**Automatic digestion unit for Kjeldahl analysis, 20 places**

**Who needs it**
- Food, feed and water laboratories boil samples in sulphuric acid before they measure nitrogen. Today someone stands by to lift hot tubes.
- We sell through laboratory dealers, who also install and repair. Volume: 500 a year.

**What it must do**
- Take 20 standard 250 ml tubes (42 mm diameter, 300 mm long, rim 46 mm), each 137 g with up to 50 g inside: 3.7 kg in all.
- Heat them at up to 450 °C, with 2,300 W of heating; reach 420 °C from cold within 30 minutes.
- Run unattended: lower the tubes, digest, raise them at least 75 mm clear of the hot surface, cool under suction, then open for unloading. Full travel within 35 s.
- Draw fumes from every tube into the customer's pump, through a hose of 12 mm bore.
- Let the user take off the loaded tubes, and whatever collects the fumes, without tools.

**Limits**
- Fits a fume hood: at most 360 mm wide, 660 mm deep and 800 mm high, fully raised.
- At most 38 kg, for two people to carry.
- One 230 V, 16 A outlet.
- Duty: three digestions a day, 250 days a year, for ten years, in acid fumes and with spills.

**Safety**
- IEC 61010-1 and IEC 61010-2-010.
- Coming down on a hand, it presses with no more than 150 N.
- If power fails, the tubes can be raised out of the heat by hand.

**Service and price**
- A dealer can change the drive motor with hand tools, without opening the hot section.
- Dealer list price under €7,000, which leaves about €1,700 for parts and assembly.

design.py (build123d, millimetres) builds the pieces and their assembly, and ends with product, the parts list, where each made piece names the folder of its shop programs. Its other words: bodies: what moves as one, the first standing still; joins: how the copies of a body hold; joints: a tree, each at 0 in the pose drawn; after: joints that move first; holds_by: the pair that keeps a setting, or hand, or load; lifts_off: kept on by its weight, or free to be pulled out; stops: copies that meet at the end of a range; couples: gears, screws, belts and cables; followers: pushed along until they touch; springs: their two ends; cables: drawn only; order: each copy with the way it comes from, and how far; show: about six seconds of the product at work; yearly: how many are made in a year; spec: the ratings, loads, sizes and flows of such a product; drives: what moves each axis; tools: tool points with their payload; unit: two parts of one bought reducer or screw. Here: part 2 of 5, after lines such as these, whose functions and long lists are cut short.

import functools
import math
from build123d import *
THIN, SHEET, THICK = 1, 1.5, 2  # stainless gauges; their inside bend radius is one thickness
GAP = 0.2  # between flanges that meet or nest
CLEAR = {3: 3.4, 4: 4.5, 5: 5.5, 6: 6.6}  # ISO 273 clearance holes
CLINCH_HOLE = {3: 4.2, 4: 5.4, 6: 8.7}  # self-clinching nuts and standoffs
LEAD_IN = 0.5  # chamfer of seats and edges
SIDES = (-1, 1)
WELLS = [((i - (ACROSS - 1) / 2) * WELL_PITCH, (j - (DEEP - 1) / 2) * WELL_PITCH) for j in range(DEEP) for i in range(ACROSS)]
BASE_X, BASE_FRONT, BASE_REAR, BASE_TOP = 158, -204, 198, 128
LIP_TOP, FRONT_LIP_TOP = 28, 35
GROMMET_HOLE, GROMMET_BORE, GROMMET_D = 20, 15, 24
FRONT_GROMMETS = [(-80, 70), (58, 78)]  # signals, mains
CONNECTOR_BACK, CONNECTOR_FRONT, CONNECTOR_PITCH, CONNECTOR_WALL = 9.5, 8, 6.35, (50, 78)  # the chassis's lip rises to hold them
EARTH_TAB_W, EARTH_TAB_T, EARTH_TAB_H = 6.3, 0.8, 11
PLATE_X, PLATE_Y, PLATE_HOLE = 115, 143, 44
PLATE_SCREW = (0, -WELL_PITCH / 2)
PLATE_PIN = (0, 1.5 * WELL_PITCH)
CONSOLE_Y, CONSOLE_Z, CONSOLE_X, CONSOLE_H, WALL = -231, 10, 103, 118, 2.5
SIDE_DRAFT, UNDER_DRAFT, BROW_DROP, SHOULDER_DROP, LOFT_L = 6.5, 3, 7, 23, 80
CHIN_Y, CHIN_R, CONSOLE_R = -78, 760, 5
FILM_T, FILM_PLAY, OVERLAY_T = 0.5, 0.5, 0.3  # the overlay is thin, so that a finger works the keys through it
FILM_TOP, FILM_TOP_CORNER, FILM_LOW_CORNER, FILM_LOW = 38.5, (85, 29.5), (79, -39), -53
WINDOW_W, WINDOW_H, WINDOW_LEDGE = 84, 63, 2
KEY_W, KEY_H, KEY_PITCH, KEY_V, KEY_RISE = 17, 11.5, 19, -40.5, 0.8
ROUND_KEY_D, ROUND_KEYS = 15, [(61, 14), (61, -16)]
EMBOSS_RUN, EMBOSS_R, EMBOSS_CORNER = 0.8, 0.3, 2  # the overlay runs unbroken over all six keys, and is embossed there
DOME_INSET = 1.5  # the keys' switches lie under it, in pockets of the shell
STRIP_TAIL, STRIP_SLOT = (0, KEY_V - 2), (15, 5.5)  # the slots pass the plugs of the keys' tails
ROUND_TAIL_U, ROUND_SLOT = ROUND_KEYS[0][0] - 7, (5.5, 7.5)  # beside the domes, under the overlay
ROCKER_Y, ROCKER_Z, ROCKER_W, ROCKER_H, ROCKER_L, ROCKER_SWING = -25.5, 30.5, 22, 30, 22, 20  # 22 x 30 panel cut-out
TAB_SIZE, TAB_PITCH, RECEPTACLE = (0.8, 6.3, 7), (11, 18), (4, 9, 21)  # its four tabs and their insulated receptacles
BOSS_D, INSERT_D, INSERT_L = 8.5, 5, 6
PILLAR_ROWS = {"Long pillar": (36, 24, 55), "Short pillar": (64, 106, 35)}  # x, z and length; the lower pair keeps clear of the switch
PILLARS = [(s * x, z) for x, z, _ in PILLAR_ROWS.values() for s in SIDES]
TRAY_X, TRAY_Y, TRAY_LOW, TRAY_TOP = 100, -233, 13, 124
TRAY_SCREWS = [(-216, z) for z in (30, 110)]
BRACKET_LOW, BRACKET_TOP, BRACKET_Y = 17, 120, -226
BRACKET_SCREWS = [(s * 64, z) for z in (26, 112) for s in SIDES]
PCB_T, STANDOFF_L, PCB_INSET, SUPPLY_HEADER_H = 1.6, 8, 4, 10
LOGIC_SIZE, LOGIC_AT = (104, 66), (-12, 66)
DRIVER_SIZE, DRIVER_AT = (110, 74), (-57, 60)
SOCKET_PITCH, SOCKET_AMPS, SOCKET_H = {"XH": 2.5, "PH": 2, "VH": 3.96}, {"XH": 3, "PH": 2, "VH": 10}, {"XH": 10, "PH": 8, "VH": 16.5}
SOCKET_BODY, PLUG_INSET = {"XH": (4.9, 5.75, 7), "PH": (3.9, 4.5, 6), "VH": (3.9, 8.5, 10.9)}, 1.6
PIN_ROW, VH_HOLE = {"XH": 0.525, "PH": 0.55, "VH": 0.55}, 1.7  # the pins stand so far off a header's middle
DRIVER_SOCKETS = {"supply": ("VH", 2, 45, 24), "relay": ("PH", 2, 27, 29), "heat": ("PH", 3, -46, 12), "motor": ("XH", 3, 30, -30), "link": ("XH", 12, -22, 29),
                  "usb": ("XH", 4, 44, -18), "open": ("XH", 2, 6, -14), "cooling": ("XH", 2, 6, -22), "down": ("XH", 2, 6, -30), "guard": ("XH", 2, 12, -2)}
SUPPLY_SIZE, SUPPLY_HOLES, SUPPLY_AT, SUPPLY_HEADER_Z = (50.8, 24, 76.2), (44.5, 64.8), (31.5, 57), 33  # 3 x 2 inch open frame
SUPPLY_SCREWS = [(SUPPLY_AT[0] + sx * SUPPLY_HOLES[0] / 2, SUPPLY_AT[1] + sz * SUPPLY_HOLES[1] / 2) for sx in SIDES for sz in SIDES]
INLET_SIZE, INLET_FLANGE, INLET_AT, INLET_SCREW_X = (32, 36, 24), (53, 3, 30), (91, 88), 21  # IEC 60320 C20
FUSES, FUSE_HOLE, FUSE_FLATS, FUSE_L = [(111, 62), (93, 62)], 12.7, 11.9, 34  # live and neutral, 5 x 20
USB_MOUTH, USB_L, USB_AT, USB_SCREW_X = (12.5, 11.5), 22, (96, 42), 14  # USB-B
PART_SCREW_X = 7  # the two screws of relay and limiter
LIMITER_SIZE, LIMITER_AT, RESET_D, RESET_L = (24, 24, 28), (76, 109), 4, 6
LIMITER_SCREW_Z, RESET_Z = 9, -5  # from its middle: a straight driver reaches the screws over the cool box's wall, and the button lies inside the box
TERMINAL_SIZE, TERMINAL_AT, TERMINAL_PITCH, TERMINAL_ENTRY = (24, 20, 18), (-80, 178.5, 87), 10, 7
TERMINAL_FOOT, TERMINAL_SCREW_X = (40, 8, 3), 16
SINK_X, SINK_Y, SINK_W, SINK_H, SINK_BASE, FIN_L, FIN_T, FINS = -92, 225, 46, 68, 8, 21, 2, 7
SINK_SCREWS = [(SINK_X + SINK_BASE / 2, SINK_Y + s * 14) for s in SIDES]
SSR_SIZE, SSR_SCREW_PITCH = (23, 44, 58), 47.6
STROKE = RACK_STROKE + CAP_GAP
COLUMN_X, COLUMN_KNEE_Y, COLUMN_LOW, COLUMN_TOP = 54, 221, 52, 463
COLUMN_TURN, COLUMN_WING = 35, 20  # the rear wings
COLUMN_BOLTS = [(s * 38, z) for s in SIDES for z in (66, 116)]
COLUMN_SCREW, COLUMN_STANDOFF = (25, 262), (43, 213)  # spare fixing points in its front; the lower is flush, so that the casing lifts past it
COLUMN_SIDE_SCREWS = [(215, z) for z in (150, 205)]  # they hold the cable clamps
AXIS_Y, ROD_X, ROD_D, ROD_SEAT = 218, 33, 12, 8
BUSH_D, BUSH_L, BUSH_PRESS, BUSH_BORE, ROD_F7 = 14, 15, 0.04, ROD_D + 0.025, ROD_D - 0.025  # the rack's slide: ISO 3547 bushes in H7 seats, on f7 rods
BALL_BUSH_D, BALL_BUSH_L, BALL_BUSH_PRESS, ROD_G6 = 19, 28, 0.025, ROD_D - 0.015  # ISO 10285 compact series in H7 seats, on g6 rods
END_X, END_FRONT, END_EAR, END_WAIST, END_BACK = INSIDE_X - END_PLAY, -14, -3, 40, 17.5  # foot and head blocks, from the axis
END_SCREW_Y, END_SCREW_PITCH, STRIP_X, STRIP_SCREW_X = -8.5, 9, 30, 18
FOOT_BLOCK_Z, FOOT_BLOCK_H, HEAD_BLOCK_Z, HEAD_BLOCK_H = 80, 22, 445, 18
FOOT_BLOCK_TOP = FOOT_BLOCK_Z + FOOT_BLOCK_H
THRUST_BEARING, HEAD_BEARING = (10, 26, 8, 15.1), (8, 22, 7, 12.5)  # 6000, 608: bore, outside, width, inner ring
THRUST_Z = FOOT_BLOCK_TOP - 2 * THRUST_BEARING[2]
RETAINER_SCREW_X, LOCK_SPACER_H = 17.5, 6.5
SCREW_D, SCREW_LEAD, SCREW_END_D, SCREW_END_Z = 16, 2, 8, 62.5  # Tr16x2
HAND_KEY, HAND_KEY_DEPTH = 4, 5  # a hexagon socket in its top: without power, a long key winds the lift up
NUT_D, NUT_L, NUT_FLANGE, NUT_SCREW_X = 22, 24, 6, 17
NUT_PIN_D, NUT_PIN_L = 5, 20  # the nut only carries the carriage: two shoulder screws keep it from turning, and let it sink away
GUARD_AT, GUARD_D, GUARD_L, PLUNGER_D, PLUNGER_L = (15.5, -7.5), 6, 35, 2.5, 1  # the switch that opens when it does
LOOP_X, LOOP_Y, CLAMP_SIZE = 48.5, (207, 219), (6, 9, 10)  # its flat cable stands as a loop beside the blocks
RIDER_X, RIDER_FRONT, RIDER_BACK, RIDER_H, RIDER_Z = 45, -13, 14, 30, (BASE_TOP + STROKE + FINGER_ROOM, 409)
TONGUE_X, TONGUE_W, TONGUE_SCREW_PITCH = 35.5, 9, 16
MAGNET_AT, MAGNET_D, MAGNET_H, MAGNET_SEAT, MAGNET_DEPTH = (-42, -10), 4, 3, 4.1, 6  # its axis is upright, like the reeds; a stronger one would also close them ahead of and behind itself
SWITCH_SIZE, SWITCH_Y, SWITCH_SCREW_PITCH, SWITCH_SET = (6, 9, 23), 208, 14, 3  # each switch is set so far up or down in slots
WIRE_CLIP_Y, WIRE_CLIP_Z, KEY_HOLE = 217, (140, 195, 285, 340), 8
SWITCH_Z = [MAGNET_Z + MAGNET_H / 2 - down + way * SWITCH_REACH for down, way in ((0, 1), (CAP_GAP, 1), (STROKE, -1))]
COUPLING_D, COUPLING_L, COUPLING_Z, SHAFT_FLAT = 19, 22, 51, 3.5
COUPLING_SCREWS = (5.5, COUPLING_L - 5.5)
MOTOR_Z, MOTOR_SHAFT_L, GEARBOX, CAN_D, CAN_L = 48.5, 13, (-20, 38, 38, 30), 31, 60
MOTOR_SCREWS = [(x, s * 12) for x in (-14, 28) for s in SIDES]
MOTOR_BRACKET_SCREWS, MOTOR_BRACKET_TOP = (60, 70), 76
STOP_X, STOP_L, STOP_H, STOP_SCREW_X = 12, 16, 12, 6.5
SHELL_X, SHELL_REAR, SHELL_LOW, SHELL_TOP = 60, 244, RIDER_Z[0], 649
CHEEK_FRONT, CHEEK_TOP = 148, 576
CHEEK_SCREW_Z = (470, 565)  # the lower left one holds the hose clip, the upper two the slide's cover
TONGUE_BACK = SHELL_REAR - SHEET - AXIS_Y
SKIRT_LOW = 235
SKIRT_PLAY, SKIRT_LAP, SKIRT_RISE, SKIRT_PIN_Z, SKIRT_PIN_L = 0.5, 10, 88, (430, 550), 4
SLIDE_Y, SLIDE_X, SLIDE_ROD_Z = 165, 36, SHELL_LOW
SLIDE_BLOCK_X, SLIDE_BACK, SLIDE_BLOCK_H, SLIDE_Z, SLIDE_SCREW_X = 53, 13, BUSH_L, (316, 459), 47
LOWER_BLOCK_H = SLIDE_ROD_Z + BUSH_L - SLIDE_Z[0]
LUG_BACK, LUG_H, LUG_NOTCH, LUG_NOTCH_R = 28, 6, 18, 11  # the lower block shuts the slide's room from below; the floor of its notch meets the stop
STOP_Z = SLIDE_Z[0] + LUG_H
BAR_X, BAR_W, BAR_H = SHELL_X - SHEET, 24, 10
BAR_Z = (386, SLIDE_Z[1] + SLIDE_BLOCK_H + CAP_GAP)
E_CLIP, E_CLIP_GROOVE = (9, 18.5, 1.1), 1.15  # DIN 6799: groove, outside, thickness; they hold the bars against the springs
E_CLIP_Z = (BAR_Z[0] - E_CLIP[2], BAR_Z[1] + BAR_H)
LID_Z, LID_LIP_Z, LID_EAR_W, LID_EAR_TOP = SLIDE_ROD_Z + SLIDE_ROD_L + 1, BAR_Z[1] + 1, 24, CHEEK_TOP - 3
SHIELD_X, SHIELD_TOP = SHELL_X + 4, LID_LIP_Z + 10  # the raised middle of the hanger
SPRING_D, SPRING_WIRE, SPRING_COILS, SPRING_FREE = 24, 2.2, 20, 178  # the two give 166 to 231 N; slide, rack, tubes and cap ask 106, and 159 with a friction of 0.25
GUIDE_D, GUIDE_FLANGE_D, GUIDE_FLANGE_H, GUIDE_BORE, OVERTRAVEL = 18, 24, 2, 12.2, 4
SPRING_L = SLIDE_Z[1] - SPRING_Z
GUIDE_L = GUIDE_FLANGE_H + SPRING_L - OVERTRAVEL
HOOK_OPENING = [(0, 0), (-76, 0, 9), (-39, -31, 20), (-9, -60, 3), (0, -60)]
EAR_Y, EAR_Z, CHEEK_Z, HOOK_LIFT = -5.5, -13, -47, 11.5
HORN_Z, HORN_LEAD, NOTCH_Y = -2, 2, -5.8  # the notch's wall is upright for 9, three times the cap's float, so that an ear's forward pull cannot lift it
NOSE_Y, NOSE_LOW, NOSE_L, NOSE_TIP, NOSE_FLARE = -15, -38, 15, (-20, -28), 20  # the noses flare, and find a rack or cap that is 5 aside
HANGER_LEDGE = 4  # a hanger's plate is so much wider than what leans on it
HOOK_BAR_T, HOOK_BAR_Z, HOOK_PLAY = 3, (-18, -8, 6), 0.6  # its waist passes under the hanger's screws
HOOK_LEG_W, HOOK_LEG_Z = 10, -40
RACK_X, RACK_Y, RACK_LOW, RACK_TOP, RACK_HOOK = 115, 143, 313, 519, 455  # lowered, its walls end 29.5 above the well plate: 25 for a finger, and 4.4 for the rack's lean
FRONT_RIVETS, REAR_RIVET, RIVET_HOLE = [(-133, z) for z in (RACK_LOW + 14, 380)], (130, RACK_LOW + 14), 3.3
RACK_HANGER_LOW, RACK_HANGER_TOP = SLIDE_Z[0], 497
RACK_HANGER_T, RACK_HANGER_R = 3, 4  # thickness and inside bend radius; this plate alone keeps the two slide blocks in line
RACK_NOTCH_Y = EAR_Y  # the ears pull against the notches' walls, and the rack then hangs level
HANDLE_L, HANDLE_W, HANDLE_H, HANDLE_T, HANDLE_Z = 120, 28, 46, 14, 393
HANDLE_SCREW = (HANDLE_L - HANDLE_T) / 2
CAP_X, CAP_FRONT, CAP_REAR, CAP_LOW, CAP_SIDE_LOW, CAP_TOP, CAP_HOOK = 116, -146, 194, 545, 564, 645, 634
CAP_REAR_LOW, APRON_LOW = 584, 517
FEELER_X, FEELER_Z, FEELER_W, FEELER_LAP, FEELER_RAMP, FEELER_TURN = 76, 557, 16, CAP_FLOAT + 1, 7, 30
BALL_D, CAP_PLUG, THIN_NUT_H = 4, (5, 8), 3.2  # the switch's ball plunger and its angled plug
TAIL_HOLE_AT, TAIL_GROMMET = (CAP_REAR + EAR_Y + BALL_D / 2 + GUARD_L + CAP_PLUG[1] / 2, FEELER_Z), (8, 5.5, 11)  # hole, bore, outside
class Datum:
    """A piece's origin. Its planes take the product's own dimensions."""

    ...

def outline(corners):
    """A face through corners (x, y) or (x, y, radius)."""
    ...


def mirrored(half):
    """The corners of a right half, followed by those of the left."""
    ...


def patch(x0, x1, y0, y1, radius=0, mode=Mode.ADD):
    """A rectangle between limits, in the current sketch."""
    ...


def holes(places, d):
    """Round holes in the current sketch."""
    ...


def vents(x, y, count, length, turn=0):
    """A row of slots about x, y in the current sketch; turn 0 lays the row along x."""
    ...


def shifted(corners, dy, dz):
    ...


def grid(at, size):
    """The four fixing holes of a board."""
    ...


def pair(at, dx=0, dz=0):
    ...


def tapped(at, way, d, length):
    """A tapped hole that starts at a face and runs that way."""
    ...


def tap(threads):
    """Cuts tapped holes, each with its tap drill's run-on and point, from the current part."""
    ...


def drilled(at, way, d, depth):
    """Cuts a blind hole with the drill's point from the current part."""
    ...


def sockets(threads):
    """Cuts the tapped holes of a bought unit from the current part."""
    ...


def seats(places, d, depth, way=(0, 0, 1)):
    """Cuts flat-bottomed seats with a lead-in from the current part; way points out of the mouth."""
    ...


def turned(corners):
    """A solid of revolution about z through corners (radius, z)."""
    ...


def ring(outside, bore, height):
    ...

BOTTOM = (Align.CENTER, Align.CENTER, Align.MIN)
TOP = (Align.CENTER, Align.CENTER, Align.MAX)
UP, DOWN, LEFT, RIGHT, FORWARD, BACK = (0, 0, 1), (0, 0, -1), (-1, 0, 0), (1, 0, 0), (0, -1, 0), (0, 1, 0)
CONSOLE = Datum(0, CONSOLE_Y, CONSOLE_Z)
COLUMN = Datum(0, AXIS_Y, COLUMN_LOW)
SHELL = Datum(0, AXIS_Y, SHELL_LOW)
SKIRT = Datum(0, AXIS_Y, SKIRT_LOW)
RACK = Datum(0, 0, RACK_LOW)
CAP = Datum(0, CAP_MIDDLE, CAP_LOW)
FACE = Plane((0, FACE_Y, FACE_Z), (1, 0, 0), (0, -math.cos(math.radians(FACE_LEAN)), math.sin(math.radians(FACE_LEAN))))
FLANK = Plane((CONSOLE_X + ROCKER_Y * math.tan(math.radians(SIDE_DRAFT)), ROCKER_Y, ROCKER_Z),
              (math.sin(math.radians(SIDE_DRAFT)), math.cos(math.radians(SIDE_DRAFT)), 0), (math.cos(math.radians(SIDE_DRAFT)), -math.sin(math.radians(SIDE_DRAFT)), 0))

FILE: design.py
def make_well_plate():
    with BuildPart() as plate:
        with BuildSketch():
            RectangleRounded(2 * PLATE_X, 2 * PLATE_Y, 3)
            holes(WELLS, PLATE_HOLE)
            holes([PLATE_SCREW], CLEAR[4])
            holes([PLATE_PIN], 4)
        extrude(amount=SHEET)
    return plate.part


# ---- Console
@functools.cache
def console_form(inset):
    """The console's skin, or the room so far inside it."""
    past = 1 if inset else 0
    with BuildPart() as form:
        for depth in (-past, LOFT_L):
            x = CONSOLE_X - inset - depth * math.tan(math.radians(SIDE_DRAFT))
            low = inset + depth * math.tan(math.radians(UNDER_DRAFT))
            brow, shoulder = (CONSOLE_H - inset - drop * max(depth, 0) / LOFT_L for drop in (BROW_DROP, SHOULDER_DROP))
            with BuildSketch(Plane.XZ.offset(depth)):
                with BuildLine():
                    Polyline((-x, shoulder - 0.5), (-x, low), (x, low), (x, shoulder - 0.5))
                    ThreePointArc((x, shoulder - 0.5), (0, brow), (-x, shoulder - 0.5))
                make_face()
        loft(ruled=True)
        with Locations((0, CHIN_Y + CHIN_R, 0)):
            Cylinder(CHIN_R - inset, 3 * CONSOLE_H, mode=Mode.INTERSECT)
        split(bisect_by=FACE.offset(-inset), keep=Keep.BOTTOM)
        rim = form.faces().sort_by(Axis.Y)[-1].edges()
        fillet([e for e in form.edges() if e not in rim], CONSOLE_R - inset)
    return form.part


def film_outline(grow=0):
    (tx, tv), (lx, lv) = FILM_TOP_CORNER, FILM_LOW_CORNER
    with BuildSketch() as film:
        with BuildLine():
            ThreePointArc((tx + grow, tv + grow), (0, FILM_TOP + grow), (-tx - grow, tv + grow))
            Line((-tx - grow, tv + grow), (-lx - grow, lv - grow))
            ThreePointArc((-lx - grow, lv - grow), (0, FILM_LOW - grow), (lx + grow, lv - grow))
            Line((lx + grow, lv - grow), (tx + grow, tv + grow))
        make_face()
        fillet(film.vertices(), 4 + grow)
    return film.sketch.face()


def console_skin():
    """The skin with the overlay's recess and the keys' pockets, cut along the mould's pull."""
    with BuildPart() as skin:
        add(console_form(0))
        extrude(FACE.offset(-FILM_T) * film_outline(FILM_PLAY), amount=3, dir=FORWARD, mode=Mode.SUBTRACT)
        with BuildSketch(FACE.offset(-2 * FILM_T)):
            with Locations((0, KEY_V)):
                RectangleRounded(4 * KEY_PITCH + 2 * FILM_PLAY, KEY_H + 2 * FILM_PLAY, 1 + FILM_PLAY)
            with Locations(*ROUND_KEYS):
                Circle(ROUND_KEY_D / 2 + FILM_PLAY)
        extrude(amount=3, dir=FORWARD, mode=Mode.SUBTRACT)
    return skin.part


def console_openings():
    """The display's window and the slots for the keys' tails."""
    with BuildPart() as openings:
        with BuildSketch(FACE.offset(-FILM_T), mode=Mode.PRIVATE) as cut:
            RectangleRounded(WINDOW_W - 2 * WINDOW_LEDGE, WINDOW_H - 2 * WINDOW_LEDGE, 1)
            with Locations(STRIP_TAIL):
                RectangleRounded(*STRIP_SLOT, 1)
            with Locations(*[(ROUND_TAIL_U + 0.5 - ROUND_SLOT[0] / 2, v) for _, v in ROUND_KEYS]):
                RectangleRounded(*ROUND_SLOT, 1)
        extrude(cut.sketch, amount=4, dir=BACK, both=True)
    return openings.part


def rocker_opening(reach=5):
    with BuildPart() as opening:
        with BuildSketch(Plane.YZ.offset(FLANK.origin.X - 6)):
            with Locations((ROCKER_Y + 0.15, ROCKER_Z)):
                Rectangle(ROCKER_W + 0.5, ROCKER_H + 0.2)
        extrude(amount=6 + reach)
    return opening.part


@functools.cache
def console_room():
    """The hollow of the console, less its four cored bosses."""
    mouths = [Plane((s * x, TRAY_Y - length - CONSOLE_Y, z - CONSOLE_Z), z_dir=FORWARD) for x, z, length in PILLAR_ROWS.values() for s in SIDES]
    with BuildPart() as room:
        add(console_form(WALL))
        with Locations(*mouths):
            Cone(BOSS_D / 2, BOSS_D / 2 + 0.5, 25, align=BOTTOM, mode=Mode.SUBTRACT)
        roots = [e for e in room.edges() if e.geom_type not in (GeomType.LINE, GeomType.CIRCLE)
                 and any(abs(math.hypot(p.X, p.Y) - BOSS_D / 2 - 0.3) < 0.3 for p in (m.to_local_coords(e @ 0.3) for m in mouths))]
        fillet(roots, 0.8)
        for mouth in mouths:
            with Locations(mouth):
                Cone(INSERT_D / 2, INSERT_D / 2 - 0.1, INSERT_L + 0.5, align=BOTTOM)
                Cone(INSERT_D / 2 - 0.1, INSERT_D / 2 - 0.5, 25, align=BOTTOM)
        add(console_form(WALL), mode=Mode.INTERSECT)
    return room.part


def make_console_shell():
    with BuildPart() as shell:
        add(console_skin())
        add(console_room(), mode=Mode.SUBTRACT)
        add(console_openings(), mode=Mode.SUBTRACT)
        add(rocker_opening(), mode=Mode.SUBTRACT)
    return shell.part


def embossed(top):
    """A slab whose upper face is the overlay's underside, or with top its upper side."""
    slope, z, reach = math.atan2(KEY_RISE, EMBOSS_RUN), OVERLAY_T * top, 2 * CONSOLE_X
    less = 0 if top else OVERLAY_T * math.tan(slope / 2)
    with BuildPart() as slab:
        with Locations((0, 0, z)):
            Box(reach, reach, 10, align=TOP)
        with BuildSketch(Plane.XY.offset(z)):
            with Locations((0, KEY_V)), GridLocations(KEY_PITCH, 1, 4, 1):
                RectangleRounded(KEY_W - 2 * less, KEY_H - 2 * less, EMBOSS_CORNER - less)
            with Locations(*ROUND_KEYS):
                Circle(ROUND_KEY_D / 2 - less)
        extrude(amount=KEY_RISE, taper=90 - math.degrees(slope))
        for level, radius in ((z + KEY_RISE, EMBOSS_R + z), (z, EMBOSS_R + OVERLAY_T - z)):
            fillet([e for e in slab.edges().filter_by_position(Axis.Z, level - 0.001, level + 0.001) if e.length < reach / 2], radius)
    return slab.part


def make_overlay_blank():
    with BuildPart() as blank:
        with BuildSketch():
            add(film_outline())
            RectangleRounded(WINDOW_W + GAP, WINDOW_H + GAP, 1, mode=Mode.SUBTRACT)
        extrude(amount=OVERLAY_T)
    return blank.part


def make_overlay():
    with BuildPart() as overlay:
        extrude(make_overlay_blank().faces().sort_by(Axis.Z)[0], amount=2 * (OVERLAY_T + KEY_RISE), dir=UP)
        add(embossed(True), mode=Mode.INTERSECT)
        add(embossed(False), mode=Mode.SUBTRACT)
    return overlay.part


def make_display_window():
    with BuildPart() as window:
        with BuildSketch():
            RectangleRounded(WINDOW_W - GAP, WINDOW_H - GAP, 1)
        extrude(amount=FILM_T)
    return window.part


def make_key_strip():
    with BuildPart() as strip:
        with BuildSketch():
            RectangleRounded(4 * KEY_PITCH, KEY_H, 1)
        extrude(amount=FILM_T)
        with BuildSketch(Plane.XY.offset(FILM_T)):
            with GridLocations(KEY_PITCH, 1, 4, 1):
                RectangleRounded(KEY_W - 2 * DOME_INSET, KEY_H - 2 * DOME_INSET, 1)
        extrude(amount=KEY_RISE)
    return strip.part


def make_round_key():
    r = ROUND_KEY_D / 2
    return turned([(0, 0), (r, 0), (r, FILM_T), (r - DOME_INSET, FILM_T), (r - DOME_INSET - EMBOSS_RUN, FILM_T + KEY_RISE), (0, FILM_T + KEY_RISE)])


DISPLAY_T = 5


def make_display():
    with BuildPart() as display:
        Box(WINDOW_W + 8, WINDOW_H + 6, DISPLAY_T, align=TOP)
    return display.part


def make_rocker_case():
    with BuildPart() as case:
        Box(ROCKER_W - GAP, ROCKER_H, ROCKER_L, align=TOP)
        with BuildSketch():
            RectangleRounded(ROCKER_W + 3, ROCKER_H + 3, 1)
        extrude(amount=1.5)
        with BuildSketch(Plane.YZ):  # snap barbs
            for s in SIDES:
                add(outline([(s * ROCKER_H / 2, -WALL - 0.1), (s * (ROCKER_H / 2 + 0.6), -WALL - 0.1), (s * ROCKER_H / 2, -WALL - 6)]))
        extrude(amount=6, both=True)
        with Locations((0, 0, -ROCKER_L)), GridLocations(*TAB_PITCH, 2, 2):
            Box(*TAB_SIZE, align=TOP)
        with Locations((0, 0, 1.5)):
            Box(ROCKER_W - 4, ROCKER_H - 4, 12, align=TOP, mode=Mode.SUBTRACT)
        with Locations(Location((0, 0, -2), (0, 90, 0))):
            Cylinder(1.55, ROCKER_W - 2, mode=Mode.SUBTRACT)
    return case.part


def make_receptacle():
    with BuildPart() as receptacle:
        Box(*RECEPTACLE, align=TOP)
        fillet(receptacle.edges().filter_by(Axis.Z), 1)
        Box(TAB_SIZE[0] - 0.04, *TAB_SIZE[1:], align=TOP, mode=Mode.SUBTRACT)  # its rolled edges spring on the tab
    return receptacle.part


def make_rocker():
    with BuildPart() as rocker:
        with BuildSketch(Plane.YZ):
            add(outline([(11.5, 4.5, 1), (0, 5, 20), (-11.5, 9, 1), (-12, 2), (-9, -3), (9, -4), (12, -1)]))
        extrude(amount=ROCKER_W / 2 - 2.2, both=True)
        Cylinder(1.5, ROCKER_W - 2.2, rotation=(0, 90, 0))
    return rocker.part


def make_console_tray():
    t, at, end = THIN, CONSOLE, BASE_FRONT - 1
    with BuildPart() as tray:
        with BuildSketch(at.side(TRAY_X - t)):
            patch(TRAY_Y + 2 * t, end, TRAY_LOW + t + GAP, TRAY_TOP - t - GAP)
            holes(TRAY_SCREWS, CLEAR[3])
        extrude(amount=t)
        add(at.fold("Z", (TRAY_LOW + 3 * t, TRAY_TOP - 3 * t), (TRAY_X, TRAY_Y), (-1, 1), t))
        mirror(about=Plane.YZ)
        with BuildSketch(at.front(TRAY_Y + t)):
            patch(2 * t - TRAY_X, TRAY_X - 2 * t, TRAY_LOW + 2 * t, TRAY_TOP - 2 * t)
            holes(PILLARS, CLEAR[4])
            holes(grid(LOGIC_AT, LOGIC_SIZE), CLINCH_HOLE[3])
            holes(FRONT_GROMMETS, GROMMET_HOLE)
        with BuildSketch(at.level(TRAY_LOW), at.level(TRAY_TOP - t)):
            patch(-TRAY_X, TRAY_X, TRAY_Y + 2 * t, end)
            vents(0, (TRAY_Y + end) / 2 + 1, 23, 17)
        extrude(amount=t)
        for z, s in ((TRAY_LOW, 1), (TRAY_TOP, -1)):
            add(at.fold("X", (3 * t - TRAY_X, TRAY_X - 3 * t), (TRAY_Y, z), (1, s), t))
    return tray.part


def make_console_bracket():
    t, at, x = THIN, CONSOLE, TRAY_X - THIN
    with BuildPart() as bracket:
        with BuildSketch(at.side(x - t)):
            add(outline([(BASE_FRONT - 2 * t, BRACKET_LOW), (BASE_FRONT - 2 * t, BRACKET_TOP), (BRACKET_Y, BRACKET_TOP, 3), (BRACKET_Y, BRACKET_LOW, 3)]))
            holes(TRAY_SCREWS, CLINCH_HOLE[3])
        extrude(amount=t)
        add(at.fold("Z", (BRACKET_LOW, BRACKET_TOP), (x, BASE_FRONT), (-1, -1), t))
        mirror(about=Plane.YZ)
        with BuildSketch(at.front(BASE_FRONT)):
            patch(2 * t - x, x - 2 * t, BRACKET_LOW, BRACKET_TOP)
            holes(BRACKET_SCREWS, CLEAR[4])
            patch(-CONNECTOR_WALL[0] - 2, CONNECTOR_WALL[0] + 2, FRONT_LIP_TOP, CONNECTOR_WALL[1] + 4, 3, Mode.SUBTRACT)
        extrude(amount=t)
    return bracket.part


def pillar_threads(length):
    return [tapped((0, 0, length), DOWN, 4, 10), {**tapped((0, 0, 0), DOWN, 4, INSERT_L), "male": True}]


def make_pillar(length):
    with BuildPart() as pillar:
        with BuildSketch():
            RegularPolygon(3.5, 6, major_radius=False)
        extrude(amount=length)
        Cylinder(2, INSERT_L, align=TOP)
        sockets(pillar_threads(length)[:1])
    return pillar.part


# ---- Electrics
def make_board(size, header_pins=()):
    with BuildPart() as board:
        with BuildSketch():
            RectangleRounded(*size, 2)
            holes(grid((0, 0), size), 3.2)
            if header_pins:
                holes(header_pins, VH_HOLE)
        extrude(amount=PCB_T)
    return board.part


def make_logic_board():
    return make_board(LOGIC_SIZE)


def make_driver_board():
    series, _, x, y = DRIVER_SOCKETS["supply"]
    return make_board(DRIVER_SIZE, pair((x, y + PIN_ROW[series]), SOCKET_PITCH[series] / 2))


def make_socket(series, poles):  # JST header with its keyed plug
    ends, width, height = SOCKET_BODY[series]
    length = (poles - 1) * SOCKET_PITCH[series] + ends
    with BuildPart() as socket:
        Box(length, width, height, align=BOTTOM)
        Box(length - PLUG_INSET, width - PLUG_INSET, SOCKET_H[series], align=BOTTOM)
    return socket.part


BOARD_SPACER_THREADS = [tapped((0, 0, 0), UP, 3, STANDOFF_L)]
UNIT_THREADS = [tapped((s * PART_SCREW_X, 0, 0), FORWARD, 3, 6) for s in SIDES]
LIMITER_THREADS = [tapped((s * PART_SCREW_X, 0, LIMITER_SCREW_Z), FORWARD, 3, 6) for s in SIDES]
USB_THREADS = [tapped((s * USB_SCREW_X, 0, 0), FORWARD, 3, 6) for s in SIDES]
AHEAD = (Align.CENTER, Align.MAX, Align.CENTER)


def make_supply():
    w, d, h = SUPPLY_SIZE
    with BuildPart() as supply:
        with BuildSketch(Plane.XZ):
            Rectangle(w, h)
            holes(shifted(SUPPLY_SCREWS, -SUPPLY_AT[0], -SUPPLY_AT[1]), 3.3)
        extrude(amount=PCB_T)
        Box(w - 7, d, h - 24, align=AHEAD)  # the room that its parts take
        with Locations(*[(0, 0, s * SUPPLY_HEADER_Z) for s in SIDES]):  # headers: 24 V below, mains above
            Box(16, PCB_T + SUPPLY_HEADER_H, 8, align=AHEAD)
        with Locations(((w - EARTH_TAB_W) / 2, -d / 2, 0)):
            Box(EARTH_TAB_W, EARTH_TAB_T, EARTH_TAB_W)
    return supply.part


def make_unit(size, threads, button=0):  # a relay or limiter on two screws
    with BuildPart() as unit:
        Box(*size, align=AHEAD)  # its envelope, without terminals
        fillet(unit.edges().filter_by(Axis.Y), 2)
        if button:
            with Locations((0, 0, RESET_Z)):
                Cylinder(button / 2, RESET_L, rotation=(-90, 0, 0), align=BOTTOM)
        sockets(threads)
    return unit.part


def make_terminal_block():
    length, _, high = TERMINAL_SIZE
    with BuildPart() as block:
        with BuildSketch():
            RectangleRounded(*TERMINAL_FOOT[:2], 2)
            holes(pair((0, 0), TERMINAL_SCREW_X), CLEAR[3])
        extrude(amount=TERMINAL_FOOT[2])
        with BuildSketch():
            RectangleRounded(*TERMINAL_SIZE[:2], 1)
        extrude(amount=high)
        with Locations((0, 0, high)), GridLocations(length / 2, TERMINAL_PITCH, 2, 2):  # the wells of its four clamp screws
            Hole(2.5, 5)
    return block.part


def make_inlet():
    (w, d, h), (across, t, high) = INLET_SIZE, INLET_FLANGE
    with BuildPart() as inlet:
        with BuildSketch(Plane.XZ):
            RectangleRounded(w, h, 2)
        extrude(amount=d)
        with BuildSketch(Plane.XZ):
            RectangleRounded(across, high, 5)
            holes(pair((0, 0), INLET_SCREW_X), CLEAR[3])
        extrude(amount=-t)
        with BuildSketch(Plane.XZ.offset(-t)):
            RectangleRounded(29, 21, 3.5)
            with Locations((-6.5, -4), (6.5, -4), (0, 4)):
                Rectangle(5, 2, mode=Mode.SUBTRACT)
        extrude(amount=18, mode=Mode.SUBTRACT)
    return inlet.part


def make_fuse_holder():
    r, grip = FUSE_HOLE / 2 - 0.05, SHEET + 0.1
    with BuildPart() as holder:
        add(turned([(0, 0), (r, 0), (r, -grip), (r + 0.5, -grip), (r, -grip - 5), (r, -FUSE_L), (0, -FUSE_L)]))
        Box(FUSE_FLATS - 0.1, 2 * FUSE_HOLE, FUSE_L, align=TOP, mode=Mode.INTERSECT)
        Cylinder(r + 1.2, 2.5, align=BOTTOM)
        with Locations((0, 0, 1)):
            Box(7, 1.2, 2, align=BOTTOM, mode=Mode.SUBTRACT)
    return holder.part


def make_usb_socket():
    with BuildPart() as usb:
        with BuildSketch(Plane.XZ):
            SlotOverall(2 * USB_SCREW_X + 9, 9)
        extrude(amount=7)
        with BuildSketch(Plane.XZ):
            RectangleRounded(USB_MOUTH[0] + 4, USB_MOUTH[1] + 4, 2)
        extrude(amount=USB_L)
        with BuildSketch(Plane.XZ):
            RectangleRounded(*USB_MOUTH, 1)
        extrude(amount=-SHEET)
        with Locations((0, SHEET, 0)):
            Box(8.5, 9, 7.8, align=AHEAD, mode=Mode.SUBTRACT)
        sockets(USB_THREADS)
    return usb.part


SINK_THREADS = ([tapped((SINK_BASE / 2, y - SINK_Y, 0), UP, 4, 9) for _, y in SINK_SCREWS]
                + [tapped((0, 0, (SINK_H + s * SSR_SCREW_PITCH) / 2), RIGHT, 4, 7) for s in SIDES])


def make_heat_sink():
    with BuildPart() as sink:
        with BuildSketch():
            patch(0, SINK_BASE, -SINK_W / 2, SINK_W / 2)
            with Locations((SINK_BASE + FIN_L / 2, 0)), GridLocations(1, (SINK_W - FIN_T) / (FINS - 1), 1, FINS):
                Rectangle(FIN_L, FIN_T)
            patch(0, SINK_BASE + 5, -3.5, 3.5)  # rib behind the relay's screws
        extrude(amount=SINK_H)
        tap(SINK_THREADS)
    return sink.part


def make_solid_state_relay():
    d, w, h = SSR_SIZE
    with BuildPart() as relay:
        Box(h, w, d, align=BOTTOM)
        with Locations((0, 0, 3)), GridLocations(h - 8, 1, 2, 1):
            Box(14, 11, d, align=BOTTOM, mode=Mode.SUBTRACT)
        with GridLocations(SSR_SCREW_PITCH, 1, 2, 1):
            Hole(CLEAR[4] / 2)
    return relay.part


# ---- Column
def end_screws(z, height):
    return [(AXIS_Y + END_SCREW_Y, z + (height + s * END_SCREW_PITCH) / 2) for s in SIDES]


END_BLOCKS = ((FOOT_BLOCK_Z, FOOT_BLOCK_H), (HEAD_BLOCK_Z, HEAD_BLOCK_H))
END_SCREWS = [p for block in END_BLOCKS for p in end_screws(*block)]
BRACKET_SIDE_SCREWS = [(AXIS_Y + END_SCREW_Y, z) for z in MOTOR_BRACKET_SCREWS]
SWITCH_SCREWS = [p for z in SWITCH_Z for p in pair((SWITCH_Y, z), dz=SWITCH_SCREW_PITCH / 2)]
STOP_SCREWS = pair((0, STOP_Z + STOP_H / 2), STOP_SCREW_X)
STRIP_SCREWS = [p for z, h in END_BLOCKS for p in pair((0, z + h / 2), STRIP_SCREW_X)]

def make_column():
    t, at, turn = SHEET, COLUMN, math.radians(COLUMN_TURN)
    tip = Vector(COLUMN_X - COLUMN_WING * math.sin(turn), COLUMN_KNEE_Y + COLUMN_WING * math.cos(turn))
    inner_tip = tip - Vector(math.cos(turn), math.sin(turn)) * t
    outer = mirrored([(tip.X, tip.Y), (COLUMN_X, COLUMN_KNEE_Y, 2 * t), (COLUMN_X, BASE_REAR, 2 * t)])
    inner = mirrored([(inner_tip.X, inner_tip.Y), (COLUMN_X - t, COLUMN_KNEE_Y - t * math.tan(turn / 2), t), (COLUMN_X - t, BASE_REAR + t, t)])
    with BuildPart() as column:
        with BuildSketch(at.level(COLUMN_LOW)):
            add(outline(outer + inner[::-1]))
        extrude(amount=COLUMN_TOP - COLUMN_LOW)
        with BuildSketch(at.side(-COLUMN_X), at.side(COLUMN_X - t)):
            with Locations(*END_SCREWS, *BRACKET_SIDE_SCREWS):
                Circle(CLEAR[4] / 2)
        with BuildSketch(at.side(-COLUMN_X)):
            with Locations(*SWITCH_SCREWS):
                SlotCenterToCenter(2 * SWITCH_SET, CLEAR[3], rotation=90)
        with BuildSketch(at.side(COLUMN_X - t)):
            with Locations(*COLUMN_SIDE_SCREWS):
                Circle(CLEAR[3] / 2)
        with BuildSketch(at.front(BASE_REAR + t)):
            with Locations(*COLUMN_BOLTS):
                Circle(CLINCH_HOLE[6] / 2)
            for spot, d in ((COLUMN_SCREW, 4), (COLUMN_STANDOFF, 3)):
                with Locations(spot):
                    Circle(CLINCH_HOLE[d] / 2)
            with Locations(*STOP_SCREWS):
                Circle(CLEAR[4] / 2)
        extrude(amount=t, mode=Mode.SUBTRACT)
    return column.part


def make_back_strip():
    with BuildPart() as strip:
        with BuildSketch(COLUMN.front(AXIS_Y + END_BACK + SHEET)):
            patch(-STRIP_X, STRIP_X, FOOT_BLOCK_Z, COLUMN_TOP, 3)
            holes(STRIP_SCREWS, CLEAR[4])
        extrude(amount=SHEET)
    return strip.part


END_OUTLINE = mirrored([(END_X, END_FRONT), (END_X, END_EAR), (END_WAIST + 1, END_EAR, 5.5), (END_WAIST + 1, END_BACK - 6), (END_WAIST - 4, END_BACK)])
RODS = [(s * ROD_X, 0) for s in SIDES]


def end_threads(height):
    return ([tapped((s * END_X, END_SCREW_Y, z), (-s, 0, 0), 4, 8) for s in SIDES for _, z in end_screws(0, height)]
            + [tapped((s * STRIP_SCREW_X, END_BACK, height / 2), FORWARD, 4, 8) for s in SIDES])


FOOT_THREADS = end_threads(FOOT_BLOCK_H) + [tapped((s * RETAINER_SCREW_X, 0, FOOT_BLOCK_H), DOWN, 3, 8) for s in SIDES]
HEAD_THREADS = end_threads(HEAD_BLOCK_H)
FOOT_BORE, HEAD_BORE = 22, 18
HEAD_SEAT, HEAD_SEAT_DEPTH = HEAD_BEARING[1], HEAD_BEARING[2] + 1  # H7: the floating bearing slides in it, as column and screw grow


def make_foot_block():
    with BuildPart() as block:
        with BuildSketch():
            add(outline(END_OUTLINE))
            holes([(0, 0)], FOOT_BORE)
            holes(RODS, CLEAR[6])
        extrude(amount=FOOT_BLOCK_H)
        seats([(0, 0, FOOT_BLOCK_H)], THRUST_BEARING[1], 2 * THRUST_BEARING[2])
        seats([(x, y, FOOT_BLOCK_H) for x, y in RODS], ROD_D, ROD_SEAT)
        tap(FOOT_THREADS)
    return block.part


def make_head_block():
    with BuildPart() as block:
        with BuildSketch():
            add(outline(END_OUTLINE))
            holes([(0, 0)], HEAD_BORE)
        extrude(amount=HEAD_BLOCK_H)
        seats([(0, 0, 0)], HEAD_SEAT, HEAD_SEAT_DEPTH, DOWN)
        seats(RODS, ROD_D, HEAD_BLOCK_H, DOWN)
        tap(HEAD_THREADS)
    return block.part


def make_bearing_retainer():
    with BuildPart() as retainer:
        with BuildSketch():
            add(outline(mirrored([(END_WAIST + 3, END_FRONT, 3), (END_WAIST + 3, RIDER_BACK - 4, 3), (END_WAIST - 4, END_BACK - 0.5, 3)])))
            holes([(0, 0)], FOOT_BORE)
            holes(RODS, ROD_D + 0.5)
            holes(pair((0, 0), RETAINER_SCREW_X), CLEAR[3])
        extrude(amount=SHEET)
    return retainer.part


LOCK_SPACER_D, LOCK_SPACER_BORE, LOCK_SPACER_EDGE = 14, 10.1, 0.3


def make_lock_spacer():
    with BuildPart() as spacer:
        Cylinder(LOCK_SPACER_D / 2, LOCK_SPACER_H, align=BOTTOM)
        chamfer(spacer.edges().filter_by(GeomType.CIRCLE), LOCK_SPACER_EDGE)
        Hole(LOCK_SPACER_BORE / 2)
    return spacer.part


RIDER_OUTLINE = mirrored([(RIDER_X, RIDER_FRONT), (RIDER_X, RIDER_BACK - 4), (TONGUE_X + TONGUE_W / 2, RIDER_BACK, 5.5), (TONGUE_X + TONGUE_W / 2, TONGUE_BACK),
                          (TONGUE_X - TONGUE_W / 2, TONGUE_BACK), (TONGUE_X - TONGUE_W / 2, RIDER_BACK, 5.5)])
TONGUE_SCREWS = [(s * TONGUE_X, (RIDER_H + k * TONGUE_SCREW_PITCH) / 2) for s in SIDES for k in SIDES]
RIDER_THREADS = [tapped((x, TONGUE_BACK, z), FORWARD, 4, 10) for x, z in TONGUE_SCREWS] + [tapped((s * NUT_SCREW_X, 0, 0), UP, 4, 10) for s in SIDES]
GUARD_THREADS = [tapped((*GUARD_AT, 0), UP, GUARD_D, RIDER_H)]
NUT_SEAT = NUT_D + 0.2  # the nut slides in it, and finds its own place on the screw


def make_carriage_block():
    with BuildPart() as block:
        with BuildSketch():
            add(outline(RIDER_OUTLINE))
        extrude(amount=RIDER_H)
        seats([(0, 0, 0)], NUT_SEAT, RIDER_H, DOWN)
        seats(RODS, BALL_BUSH_D, RIDER_H, DOWN)
        drilled((*MAGNET_AT, 0), UP, MAGNET_SEAT, MAGNET_DEPTH)
        tap(RIDER_THREADS)
        sockets(GUARD_THREADS)
    return block.part


GUARD_SWITCH_THREADS = [{**tapped((0, 0, PLUNGER_L), UP, GUARD_D, GUARD_L), "male": True}]


def make_guard_switch():
    with BuildPart() as switch:
        Cylinder(PLUNGER_D / 2, PLUNGER_L, align=BOTTOM)  # drawn pressed in, as one with the case
        with Locations((0, 0, PLUNGER_L)):
            Cylinder(GUARD_D / 2, GUARD_L, align=BOTTOM)
    return switch.part


CAP_SWITCH_THREADS = [{**tapped((0, 0, BALL_D / 2), UP, GUARD_D, GUARD_L), "male": True}]


def make_cap_switch():
    with BuildPart() as switch:
        with Locations((0, 0, BALL_D / 2)):
            Sphere(BALL_D / 2)  # drawn pressed in, as one with the case
            Cylinder(GUARD_D / 2, GUARD_L, align=BOTTOM)
            Cylinder(CAP_PLUG[0] / 2, GUARD_L + CAP_PLUG[1], align=BOTTOM)
    return switch.part


CABLE_CLAMP_THREADS = [tapped((0, 0, 0), LEFT, 3, CLAMP_SIZE[0])]


def make_cable_clamp():
    w, d, h = CLAMP_SIZE
    slit = LOOP_Y[1] - COLUMN_SIDE_SCREWS[0][0]
    with BuildPart() as clamp:
        with BuildSketch():
            patch(-w, 0, slit + 1 - d, slit + 1)
            patch(-w, -1.5, slit - 0.2, slit + 0.2, mode=Mode.SUBTRACT)
        extrude(amount=h / 2, both=True)
        sockets(CABLE_CLAMP_THREADS)
    return clamp.part


STOP_THREADS = [tapped((s * STOP_SCREW_X, 0, STOP_H / 2), FORWARD, 4, 8) for s in SIDES]


def make_rack_stop():
    with BuildPart() as stop:
        Box(2 * STOP_X, STOP_L, STOP_H, align=(Align.CENTER, Align.MAX, Align.MIN))
        tap(STOP_THREADS)
    return stop.part


MOTOR = Datum(0, AXIS_Y, MOTOR_Z)


def make_motor_bracket():
    t, at = SHEET, MOTOR
    y0, y1, half = AXIS_Y + END_FRONT - 1.5, AXIS_Y + END_EAR + 2, GEARBOX[2] / 2
    with BuildPart() as bracket:
        with BuildSketch(at.side(END_X - t)):
            add(outline([(y0, MOTOR_Z + 2 * t), (y1, MOTOR_Z + 2 * t), (y1, MOTOR_BRACKET_TOP, 2), (y0, MOTOR_BRACKET_TOP, 2)]))
            holes(BRACKET_SIDE_SCREWS, CLINCH_HOLE[4])
        extrude(amount=t)
        add(at.fold("Y", (y0, y1), (END_X, MOTOR_Z), (-1, 1), t))
        mirror(about=Plane.YZ)
        with BuildSketch(at.level(MOTOR_Z)):
            add(outline(mirrored([(END_X - 2 * t, AXIS_Y - half), (END_X - 2 * t, y1), (END_WAIST, y1, 3), (END_WAIST, AXIS_Y + half, 3)])))
            holes([(0, AXIS_Y)], 14)
            holes([(x, AXIS_Y + y) for x, y in MOTOR_SCREWS], CLINCH_HOLE[4])
        extrude(amount=t)
    return bracket.part


CAN_Y, CAN_Z = 3, -16


def make_gearmotor():
    x0, x1, w, h = GEARBOX
    with BuildPart() as motor:
        with BuildSketch():
            patch(x0, x1, -w / 2, w / 2, 4)
            holes(MOTOR_SCREWS, CLEAR[4])
        extrude(amount=-h)
        with BuildSketch(Plane.YZ.offset(x1 - 4)):
            with Locations((CAN_Y, CAN_Z)):
                Circle(CAN_D / 2)
        extrude(amount=CAN_L + 4)
        Cylinder(SCREW_END_D / 2 + 0.03, h - 6, align=TOP, mode=Mode.SUBTRACT)
    return motor.part


def make_gearmotor_shaft():
    r = SCREW_END_D / 2
    with BuildPart() as shaft:
        add(turned([(0, 6 - GEARBOX[3]), (r, 6 - GEARBOX[3]), (r, MOTOR_SHAFT_L - LEAD_IN), (r - LEAD_IN, MOTOR_SHAFT_L), (0, MOTOR_SHAFT_L)]))
        with Locations((0, SHAFT_FLAT + r, 3)):
            Box(2 * r, 2 * r, MOTOR_SHAFT_L, align=BOTTOM, mode=Mode.SUBTRACT)
    return shaft.part


COUPLING_THREADS = [tapped((0, COUPLING_D / 2, z), FORWARD, 4, COUPLING_D / 2 - 3) for z in COUPLING_SCREWS]


def make_coupling():
    with BuildPart() as coupling:
        add(ring(COUPLING_D, SCREW_END_D + 0.02, COUPLING_L))
        sockets(COUPLING_THREADS)
    return coupling.part


LOCKNUT_Z, HEAD_JOURNAL = THRUST_Z - LOCK_SPACER_H - 5, HEAD_BEARING[0] + 0.005  # k5
LEAD_SCREW_THREADS = [{"male": True, "d": 10, "pitch": 1, "from": [0, 0, LOCKNUT_Z - 1 - THRUST_Z], "to": [0, 0, LOCKNUT_Z + 7 - THRUST_Z]}]


def make_lead_screw():
    # its thread is drawn as a plain cylinder
    steps = [(SCREW_END_D, SCREW_END_Z, LOCKNUT_Z - 1), (THRUST_BEARING[0], LOCKNUT_Z - 1, FOOT_BLOCK_TOP), (13, FOOT_BLOCK_TOP, FOOT_BLOCK_TOP + 4),
             (SCREW_D, FOOT_BLOCK_TOP + 4, HEAD_BLOCK_Z - 3), (11, HEAD_BLOCK_Z - 3, HEAD_BLOCK_Z), (HEAD_JOURNAL, HEAD_BLOCK_Z, HEAD_BLOCK_Z + HEAD_BEARING[2] + 1)]
    with BuildPart() as screw:
        add(turned([(0, SCREW_END_Z - THRUST_Z), *[(d / 2, z - THRUST_Z) for d, *ends in steps for z in ends], (0, steps[-1][2] - THRUST_Z)]))
        with Locations((0, SHAFT_FLAT + SCREW_END_D / 2, SCREW_END_Z - THRUST_Z)):
            Box(SCREW_END_D, SCREW_END_D, 9, align=BOTTOM, mode=Mode.SUBTRACT)
        with BuildSketch(Plane.XY.offset(steps[-1][2] - THRUST_Z)):
            RegularPolygon(HAND_KEY / 2, 6, major_radius=False)
        extrude(amount=-HAND_KEY_DEPTH, mode=Mode.SUBTRACT)
    return screw.part


def make_lead_nut():
    with BuildPart() as nut:
        Cylinder(NUT_D / 2, NUT_L, align=BOTTOM)
        with BuildSketch():
            Circle(NUT_SCREW_X + 5)
            Rectangle(3 * NUT_D, NUT_D + 2, mode=Mode.INTERSECT)
            holes(pair((0, 0), NUT_SCREW_X), CLEAR[NUT_PIN_D])
        extrude(amount=-NUT_FLANGE)
        Hole((SCREW_D + 0.1) / 2)
    return nut.part


GUIDE_ROD_L = HEAD_BLOCK_Z + HEAD_BLOCK_H - FOOT_BLOCK_TOP + ROD_SEAT
ROD_THREADS = [tapped((0, 0, 0), UP, 6, 14)]
ROD_GROOVES = [z - SLIDE_ROD_Z for z in (E_CLIP_Z[0], E_CLIP_Z[1] + E_CLIP[2] - E_CLIP_GROOVE)]


def make_rod(d, length, threads=(), grooves=()):
    with BuildPart() as rod:
        Cylinder(d / 2, length, align=BOTTOM)
        chamfer(rod.edges().filter_by(GeomType.CIRCLE), LEAD_IN)
        sockets(threads)
        for z in grooves:
            add(Pos(0, 0, z) * ring(ROD_D + 1, E_CLIP[0], E_CLIP_GROOVE), mode=Mode.SUBTRACT)
    return rod.part


SWITCH_THREADS = [tapped((0, 0, s * SWITCH_SCREW_PITCH / 2), RIGHT, 3, 5) for s in SIDES]


def make_reed_switch():
    with BuildPart() as switch:
        Box(*SWITCH_SIZE, align=(Align.MIN, Align.CENTER, Align.CENTER))
        sockets(SWITCH_THREADS)
    return switch.part


def make_wire_clip():
    with BuildPart() as clip:
        with BuildSketch():
            add(outline([(0, -11), (1, -11), (1, -1), (3.6, -1, 1), (3.6, 4.5), (2.8, 4.5), (2.8, 0), (0, 0)]))
        extrude(amount=5, both=True)
    return clip.part


# ---- Carriage
BAR_SCREWS = [(SLIDE_Y, z + BAR_H / 2) for z in BAR_Z]
CHEEK_SCREWS = [(SLIDE_Y, z) for z in CHEEK_SCREW_Z]
FEELERS = pair((0, FEELER_Z), FEELER_X)
SKIRT_PINS = [(0, z) for z in SKIRT_PIN_Z]
SHELL_SCREWS = [(x, z + dz) for z in RIDER_Z for x, dz in TONGUE_SCREWS]
HANGER_SCREWS = [(s * SLIDE_SCREW_X, z + BUSH_L / 2) for z in (SLIDE_ROD_Z, SLIDE_Z[1]) for s in SIDES]  # level with the bushes


def make_carriage_shell():
    t, at, back, throat = SHEET, SHELL, SHELL_REAR - 2 * SHEET, CAP_REAR + THICK
    with BuildPart() as shell:
        with BuildSketch(at.side(SHELL_X - t)):
            add(outline([(back, SHELL_LOW), (back, SHELL_TOP), (throat + THICK, SHELL_TOP), (throat, SHELL_TOP - THICK), (throat, CHEEK_TOP), (CHEEK_FRONT, CHEEK_TOP, 3),
                         (CHEEK_FRONT, SHELL_LOW, 3)]))
            holes(BAR_SCREWS, CLEAR[5])
            holes(CHEEK_SCREWS[:1], CLINCH_HOLE[4])
            holes(CHEEK_SCREWS[1:], CLEAR[4])
            holes([TAIL_HOLE_AT], TAIL_GROMMET[0])
        extrude(amount=t)
        add(at.fold("Z", (SHELL_LOW, SHELL_TOP), (SHELL_X, SHELL_REAR), (-1, -1), t))
        mirror(about=Plane.YZ)
        with BuildSketch(at.front(SHELL_REAR)):
            patch(2 * t - SHELL_X, SHELL_X - 2 * t, SHELL_LOW, SHELL_TOP)
            holes(SHELL_SCREWS, CLEAR[4])
            holes(SKIRT_PINS, CLINCH_HOLE[3])
        extrude(amount=t)
        with BuildSketch(at.side(-SHELL_X)), Locations(*SWITCH_SCREWS[:2]):  # a key reaches the upper switch at which the lift stands
            Circle(KEY_HOLE / 2)
        extrude(amount=t, mode=Mode.SUBTRACT)
    return shell.part


def make_skirt():
    """It hangs inside the shell on two pins; the carriage blocks' tongues pass through its notches."""
    t, at = THIN, SKIRT
    x, rear, top = SHELL_X - SHEET - SKIRT_PLAY, SHELL_REAR - SHEET - SKIRT_PLAY, SHELL_LOW + SKIRT_LAP
    (inner, outer), floor = (TONGUE_X + s * (TONGUE_W / 2 + SKIRT_PLAY) for s in SIDES), SHELL_LOW - SKIRT_RISE - 2
    slot, r = (SKIRT_PIN_Z[0] - SKIRT_RISE, SKIRT_PIN_Z[1]), CLINCH_HOLE[3] / 2
    with BuildPart() as skirt:
        with BuildSketch(at.side(x - t)):
            add(outline([(rear - 2 * t, SKIRT_LOW), (rear - 2 * t, top), (BASE_REAR + 2, top, 3), (BASE_REAR + 2, SKIRT_LOW, 3)]))
        extrude(amount=t)
        add(at.fold("Z", (SKIRT_LOW, top), (x, rear), (-1, -1), t))
        mirror(about=Plane.YZ)
        with BuildSketch(at.front(rear)):
            add(outline(mirrored([(x - 2 * t, SKIRT_LOW), (x - 2 * t, top), (outer, top, 2), (outer, floor, 2), (inner, floor, 2), (inner, top), (12, top + 20, 5), (12, slot[1] + 7, 5)])))
            patch(-r - GAP, r + GAP, slot[0] - r, slot[1] + r, r, Mode.SUBTRACT)
        extrude(amount=t)
    return skirt.part


def hanger_cheek(at, x, y, z, t, radius, notch):
    """The right cheek of a hanger, with its bend and its flared nose; x is its inner face, y the hanger's face and z the hook's height."""
    hinge = Axis(Vector(x + t + radius, y + NOSE_Y, z) - at.at, UP)
    with BuildPart() as nose:
        with BuildSketch(at.side(x)):
            add(outline(shifted([(0, NOSE_LOW), (0, HORN_Z), *[(-NOSE_L, tip, 3) for tip in NOSE_TIP]], y + NOSE_Y, z)))
        extrude(amount=t)
    with BuildPart() as cheek:
        with BuildSketch(at.side(x)):
            add(outline(shifted([(-radius, EAR_Z), (notch, EAR_Z), (notch, HORN_Z - HORN_LEAD), (notch - HORN_LEAD, HORN_Z), (NOSE_Y, HORN_Z),
                                 (NOSE_Y, NOSE_LOW), (NOSE_Y + 2, NOSE_LOW), (-radius - 2, CHEEK_Z), (-radius, CHEEK_Z)], y, z)))
        extrude(amount=t)
        add(Solid.revolve(cheek.faces().sort_by(Axis.Y)[0], NOSE_FLARE, hinge))
        add(nose.part.rotate(hinge, NOSE_FLARE))
        add(at.fold("Z", (z + CHEEK_Z, z + EAR_Z), (x + t, y + t), (-1, -1), t, radius))
    return cheek.part


def hanger_edge(x, z, root):
    """The corners of a hanger's right edge, upward past its cheek, with the bend's lower relief; the bend starts at root."""
    return [(x + HANGER_LEDGE, z + CHEEK_Z - 4, 2), (root - 2, z + CHEEK_Z - 4, 1.5), (root - 2, z + CHEEK_Z, 1.5), (root, z + CHEEK_Z)]


def make_cap_hanger():
    t, at, top, root = THICK, CAP, SHELL_TOP + THICK, CAP_X - 2 * THICK
    slot = (SHELL_X - SHEET - GAP, SHELL_X + 2 * GAP)
    notch = [(STOP_X + 2, STOP_Z + STOP_H + STROKE + OVERTRAVEL, 1.5), (STOP_X + 2, APRON_LOW, 1.5)]  # passes over the rack's stop
    with BuildPart() as hanger:
        add(hanger_cheek(at, CAP_X - t, CAP_REAR, CAP_HOOK, t, t, NOTCH_Y))
        mirror(about=Plane.YZ)
        with BuildSketch(at.front(CAP_REAR + t)):
            add(outline(mirrored([*notch, (slot[0], APRON_LOW, 3), (slot[0], CHEEK_TOP + GAP), (slot[1], CHEEK_TOP + GAP), (slot[1], CAP_LOW, 2), (CAP_X + HANGER_LEDGE, CAP_LOW, 4),
                                  *hanger_edge(CAP_X, CAP_HOOK, root), (root, top - 2 * t)])))
            holes(FEELERS, CLEAR[GUARD_D])
        with BuildSketch(at.level(SHELL_TOP)):
            add(outline(mirrored([(root, CAP_REAR + 2 * t), (root, SHELL_REAR, 4)])))
            holes([(0, AXIS_Y)], KEY_HOLE)  # over the screw's socket
        extrude(amount=t)
        add(at.fold("X", (-root, root), (CAP_REAR, top), (1, -1), t))
    return hanger.part


def make_rack_hanger():
    t, inner = RACK_HANGER_T, RACK_X - THICK
    edge, root, shoulder = RACK_X + HANGER_LEDGE, inner - RACK_HANGER_R, RACK_HOOK + HORN_Z + 4
    with BuildPart() as hanger:
        add(hanger_cheek(RACK, inner, RACK_Y, RACK_HOOK, t, RACK_HANGER_R, RACK_NOTCH_Y))
        mirror(about=Plane.YZ)
        with BuildSketch(RACK.front(RACK_Y + t)):
            add(outline(mirrored([(edge, RACK_HANGER_LOW, 4), *hanger_edge(RACK_X, RACK_HOOK, root), (root, shoulder, 1.5), (edge, shoulder, 2), (edge, RACK_HANGER_TOP, 4),
                                  (SHIELD_X, RACK_HANGER_TOP, 4), (SHIELD_X, SHIELD_TOP, 4)])))
            holes(HANGER_SCREWS, CLEAR[5])
        extrude(amount=t)
    return hanger.part


def make_slide_cover():
    """A lid between the shell's cheeks, with a lip behind the rack's hanger and two ears for its screws."""
    t, at, x = THIN, SHELL, SHELL_X - SHEET - GAP
    ear, top, rear = [SLIDE_Y + s * LID_EAR_W / 2 for s in SIDES], LID_Z + THIN, CAP_REAR - 2 * GAP
    with BuildPart() as cover:
        with BuildSketch(at.side(x - t)):
            add(outline([(ear[0], top + t), (ear[1], top + t), (ear[1], LID_EAR_TOP, 3), (ear[0], LID_EAR_TOP, 3)]))
            holes(CHEEK_SCREWS[1:], CLINCH_HOLE[4])
        extrude(amount=t)
        add(at.fold("Y", ear, (x, LID_Z), (-1, 1), t))
        mirror(about=Plane.YZ)
        with BuildSketch(at.level(LID_Z)):
            patch(2 * t - x, x - 2 * t, CHEEK_FRONT + 2 * t, rear)
        with BuildSketch(at.front(CHEEK_FRONT + t)):
            add(outline(mirrored([(x - 2 * t, top - 2 * t), (x - 2 * t, LID_LIP_Z, 1)])))
        extrude(amount=t)
        add(at.fold("X", (2 * t - x, x - 2 * t), (CHEEK_FRONT, top), (1, -1), t))
    return cover.part


def make_hook_bar(x, side):
    """Its ears lie in the notches of the hanger's cheeks, under the frame's sides; its legs meet the flared noses, and keep it between the cheeks."""
    inner, (low, waist, top) = x - THICK - HOOK_PLAY, HOOK_BAR_Z
    with BuildPart() as bar:
        with BuildSketch(Plane.XZ):
            add(outline(mirrored([(inner - HOOK_LEG_W, low, 3), (inner - HOOK_LEG_W, HOOK_LEG_Z, 3), (inner, HOOK_LEG_Z, 3), (inner, EAR_Z), (x, EAR_Z), (x, 0), (x - side, 0),
                                  (x - side, top), (74, top, 5), (60, waist, 5)])))
        extrude(amount=-HOOK_BAR_T)
    return bar.part


def make_rack_hook_bar():
    return make_hook_bar(RACK_X, THIN)


def make_cap_hook_bar():
    return make_hook_bar(CAP_X, SHEET)


SLIDE_RODS = [(s * SLIDE_X, 0) for s in SIDES]
SLIDE_FRONT = RACK_Y + RACK_HANGER_T - SLIDE_Y
SLIDE_OUTLINE = mirrored([(SLIDE_BLOCK_X, SLIDE_FRONT), (SLIDE_BLOCK_X, 0), (SLIDE_X + 8, SLIDE_BACK)])
LUG_OUTLINE = mirrored([(SLIDE_BLOCK_X, SLIDE_FRONT), (SLIDE_BLOCK_X, LUG_BACK)])
NOTCHED_OUTLINE = mirrored(LUG_OUTLINE[:2] + [(LUG_NOTCH, LUG_BACK), (LUG_NOTCH, SLIDE_BACK, LUG_NOTCH_R)])
LOWER_THREADS, UPPER_THREADS = ([tapped((s * SLIDE_SCREW_X, SLIDE_FRONT, height - BUSH_L / 2), BACK, 5, 10) for s in SIDES] for height in (LOWER_BLOCK_H, SLIDE_BLOCK_H))


def make_upper_slide_block():
    with BuildPart() as block:
        with BuildSketch():
            add(outline(SLIDE_OUTLINE))
        extrude(amount=SLIDE_BLOCK_H)
        seats([(x, y, SLIDE_BLOCK_H) for x, y in SLIDE_RODS], BUSH_D, SLIDE_BLOCK_H)
        tap(UPPER_THREADS)
    return block.part


def make_lower_slide_block():
    with BuildPart() as block:
        with BuildSketch():
            add(outline(LUG_OUTLINE))
        extrude(amount=LUG_H)
        with BuildSketch():
            add(outline(NOTCHED_OUTLINE))
        extrude(amount=LOWER_BLOCK_H)
        seats([(x, y, LOWER_BLOCK_H) for x, y in SLIDE_RODS], BUSH_D, LOWER_BLOCK_H)
        tap(LOWER_THREADS)
    return block.part


BAR_THREADS = [tapped((s * BAR_X, 0, BAR_H / 2), (-s, 0, 0), 5, 10) for s in SIDES]


def make_guide_bar():
    with BuildPart() as bar:
        Box(2 * BAR_X, BAR_W, BAR_H, align=BOTTOM)
        seats([(x, y, BAR_H) for x, y in SLIDE_RODS], ROD_D, BAR_H)
        tap(BAR_THREADS)
    return bar.part


def make_spring_guide():
    with BuildPart() as guide:
        Cylinder(GUIDE_D / 2, GUIDE_L, align=BOTTOM)
        chamfer(guide.edges().sort_by(Axis.Z)[-1], LEAD_IN)
        Cylinder(GUIDE_FLANGE_D / 2, GUIDE_FLANGE_H, align=BOTTOM)
        Hole(GUIDE_BORE / 2)
    return guide.part


def make_spring():
    with BuildPart() as spring:
        Cylinder(SPRING_D / 2, SPRING_L, align=BOTTOM)
        Hole(SPRING_D / 2 - SPRING_WIRE)
    return spring.part


# ---- Rack
HANDLE_HOLES = pair((0, HANDLE_Z), HANDLE_SCREW)
RACK_INNER = RACK_X - THIN
RACK_SIDE = Datum(RACK_INNER, 0, RACK_LOW)


def make_rack_side():
    with BuildPart() as side:
        with BuildSketch(RACK_SIDE.side(RACK_INNER)):
            add(outline([(-RACK_Y, RACK_LOW, 1), (-RACK_Y, RACK_TOP, 1), (RACK_Y - 1, RACK_TOP, 1), *shifted([(-1, 0)] + HOOK_OPENING[1:], RACK_Y, RACK_HOOK), (RACK_Y, RACK_LOW, 2)]))
            holes(FRONT_RIVETS + [REAR_RIVET], RIVET_HOLE)
            holes(HANDLE_HOLES, CLEAR[5])
        extrude(amount=THIN)
    return side.part
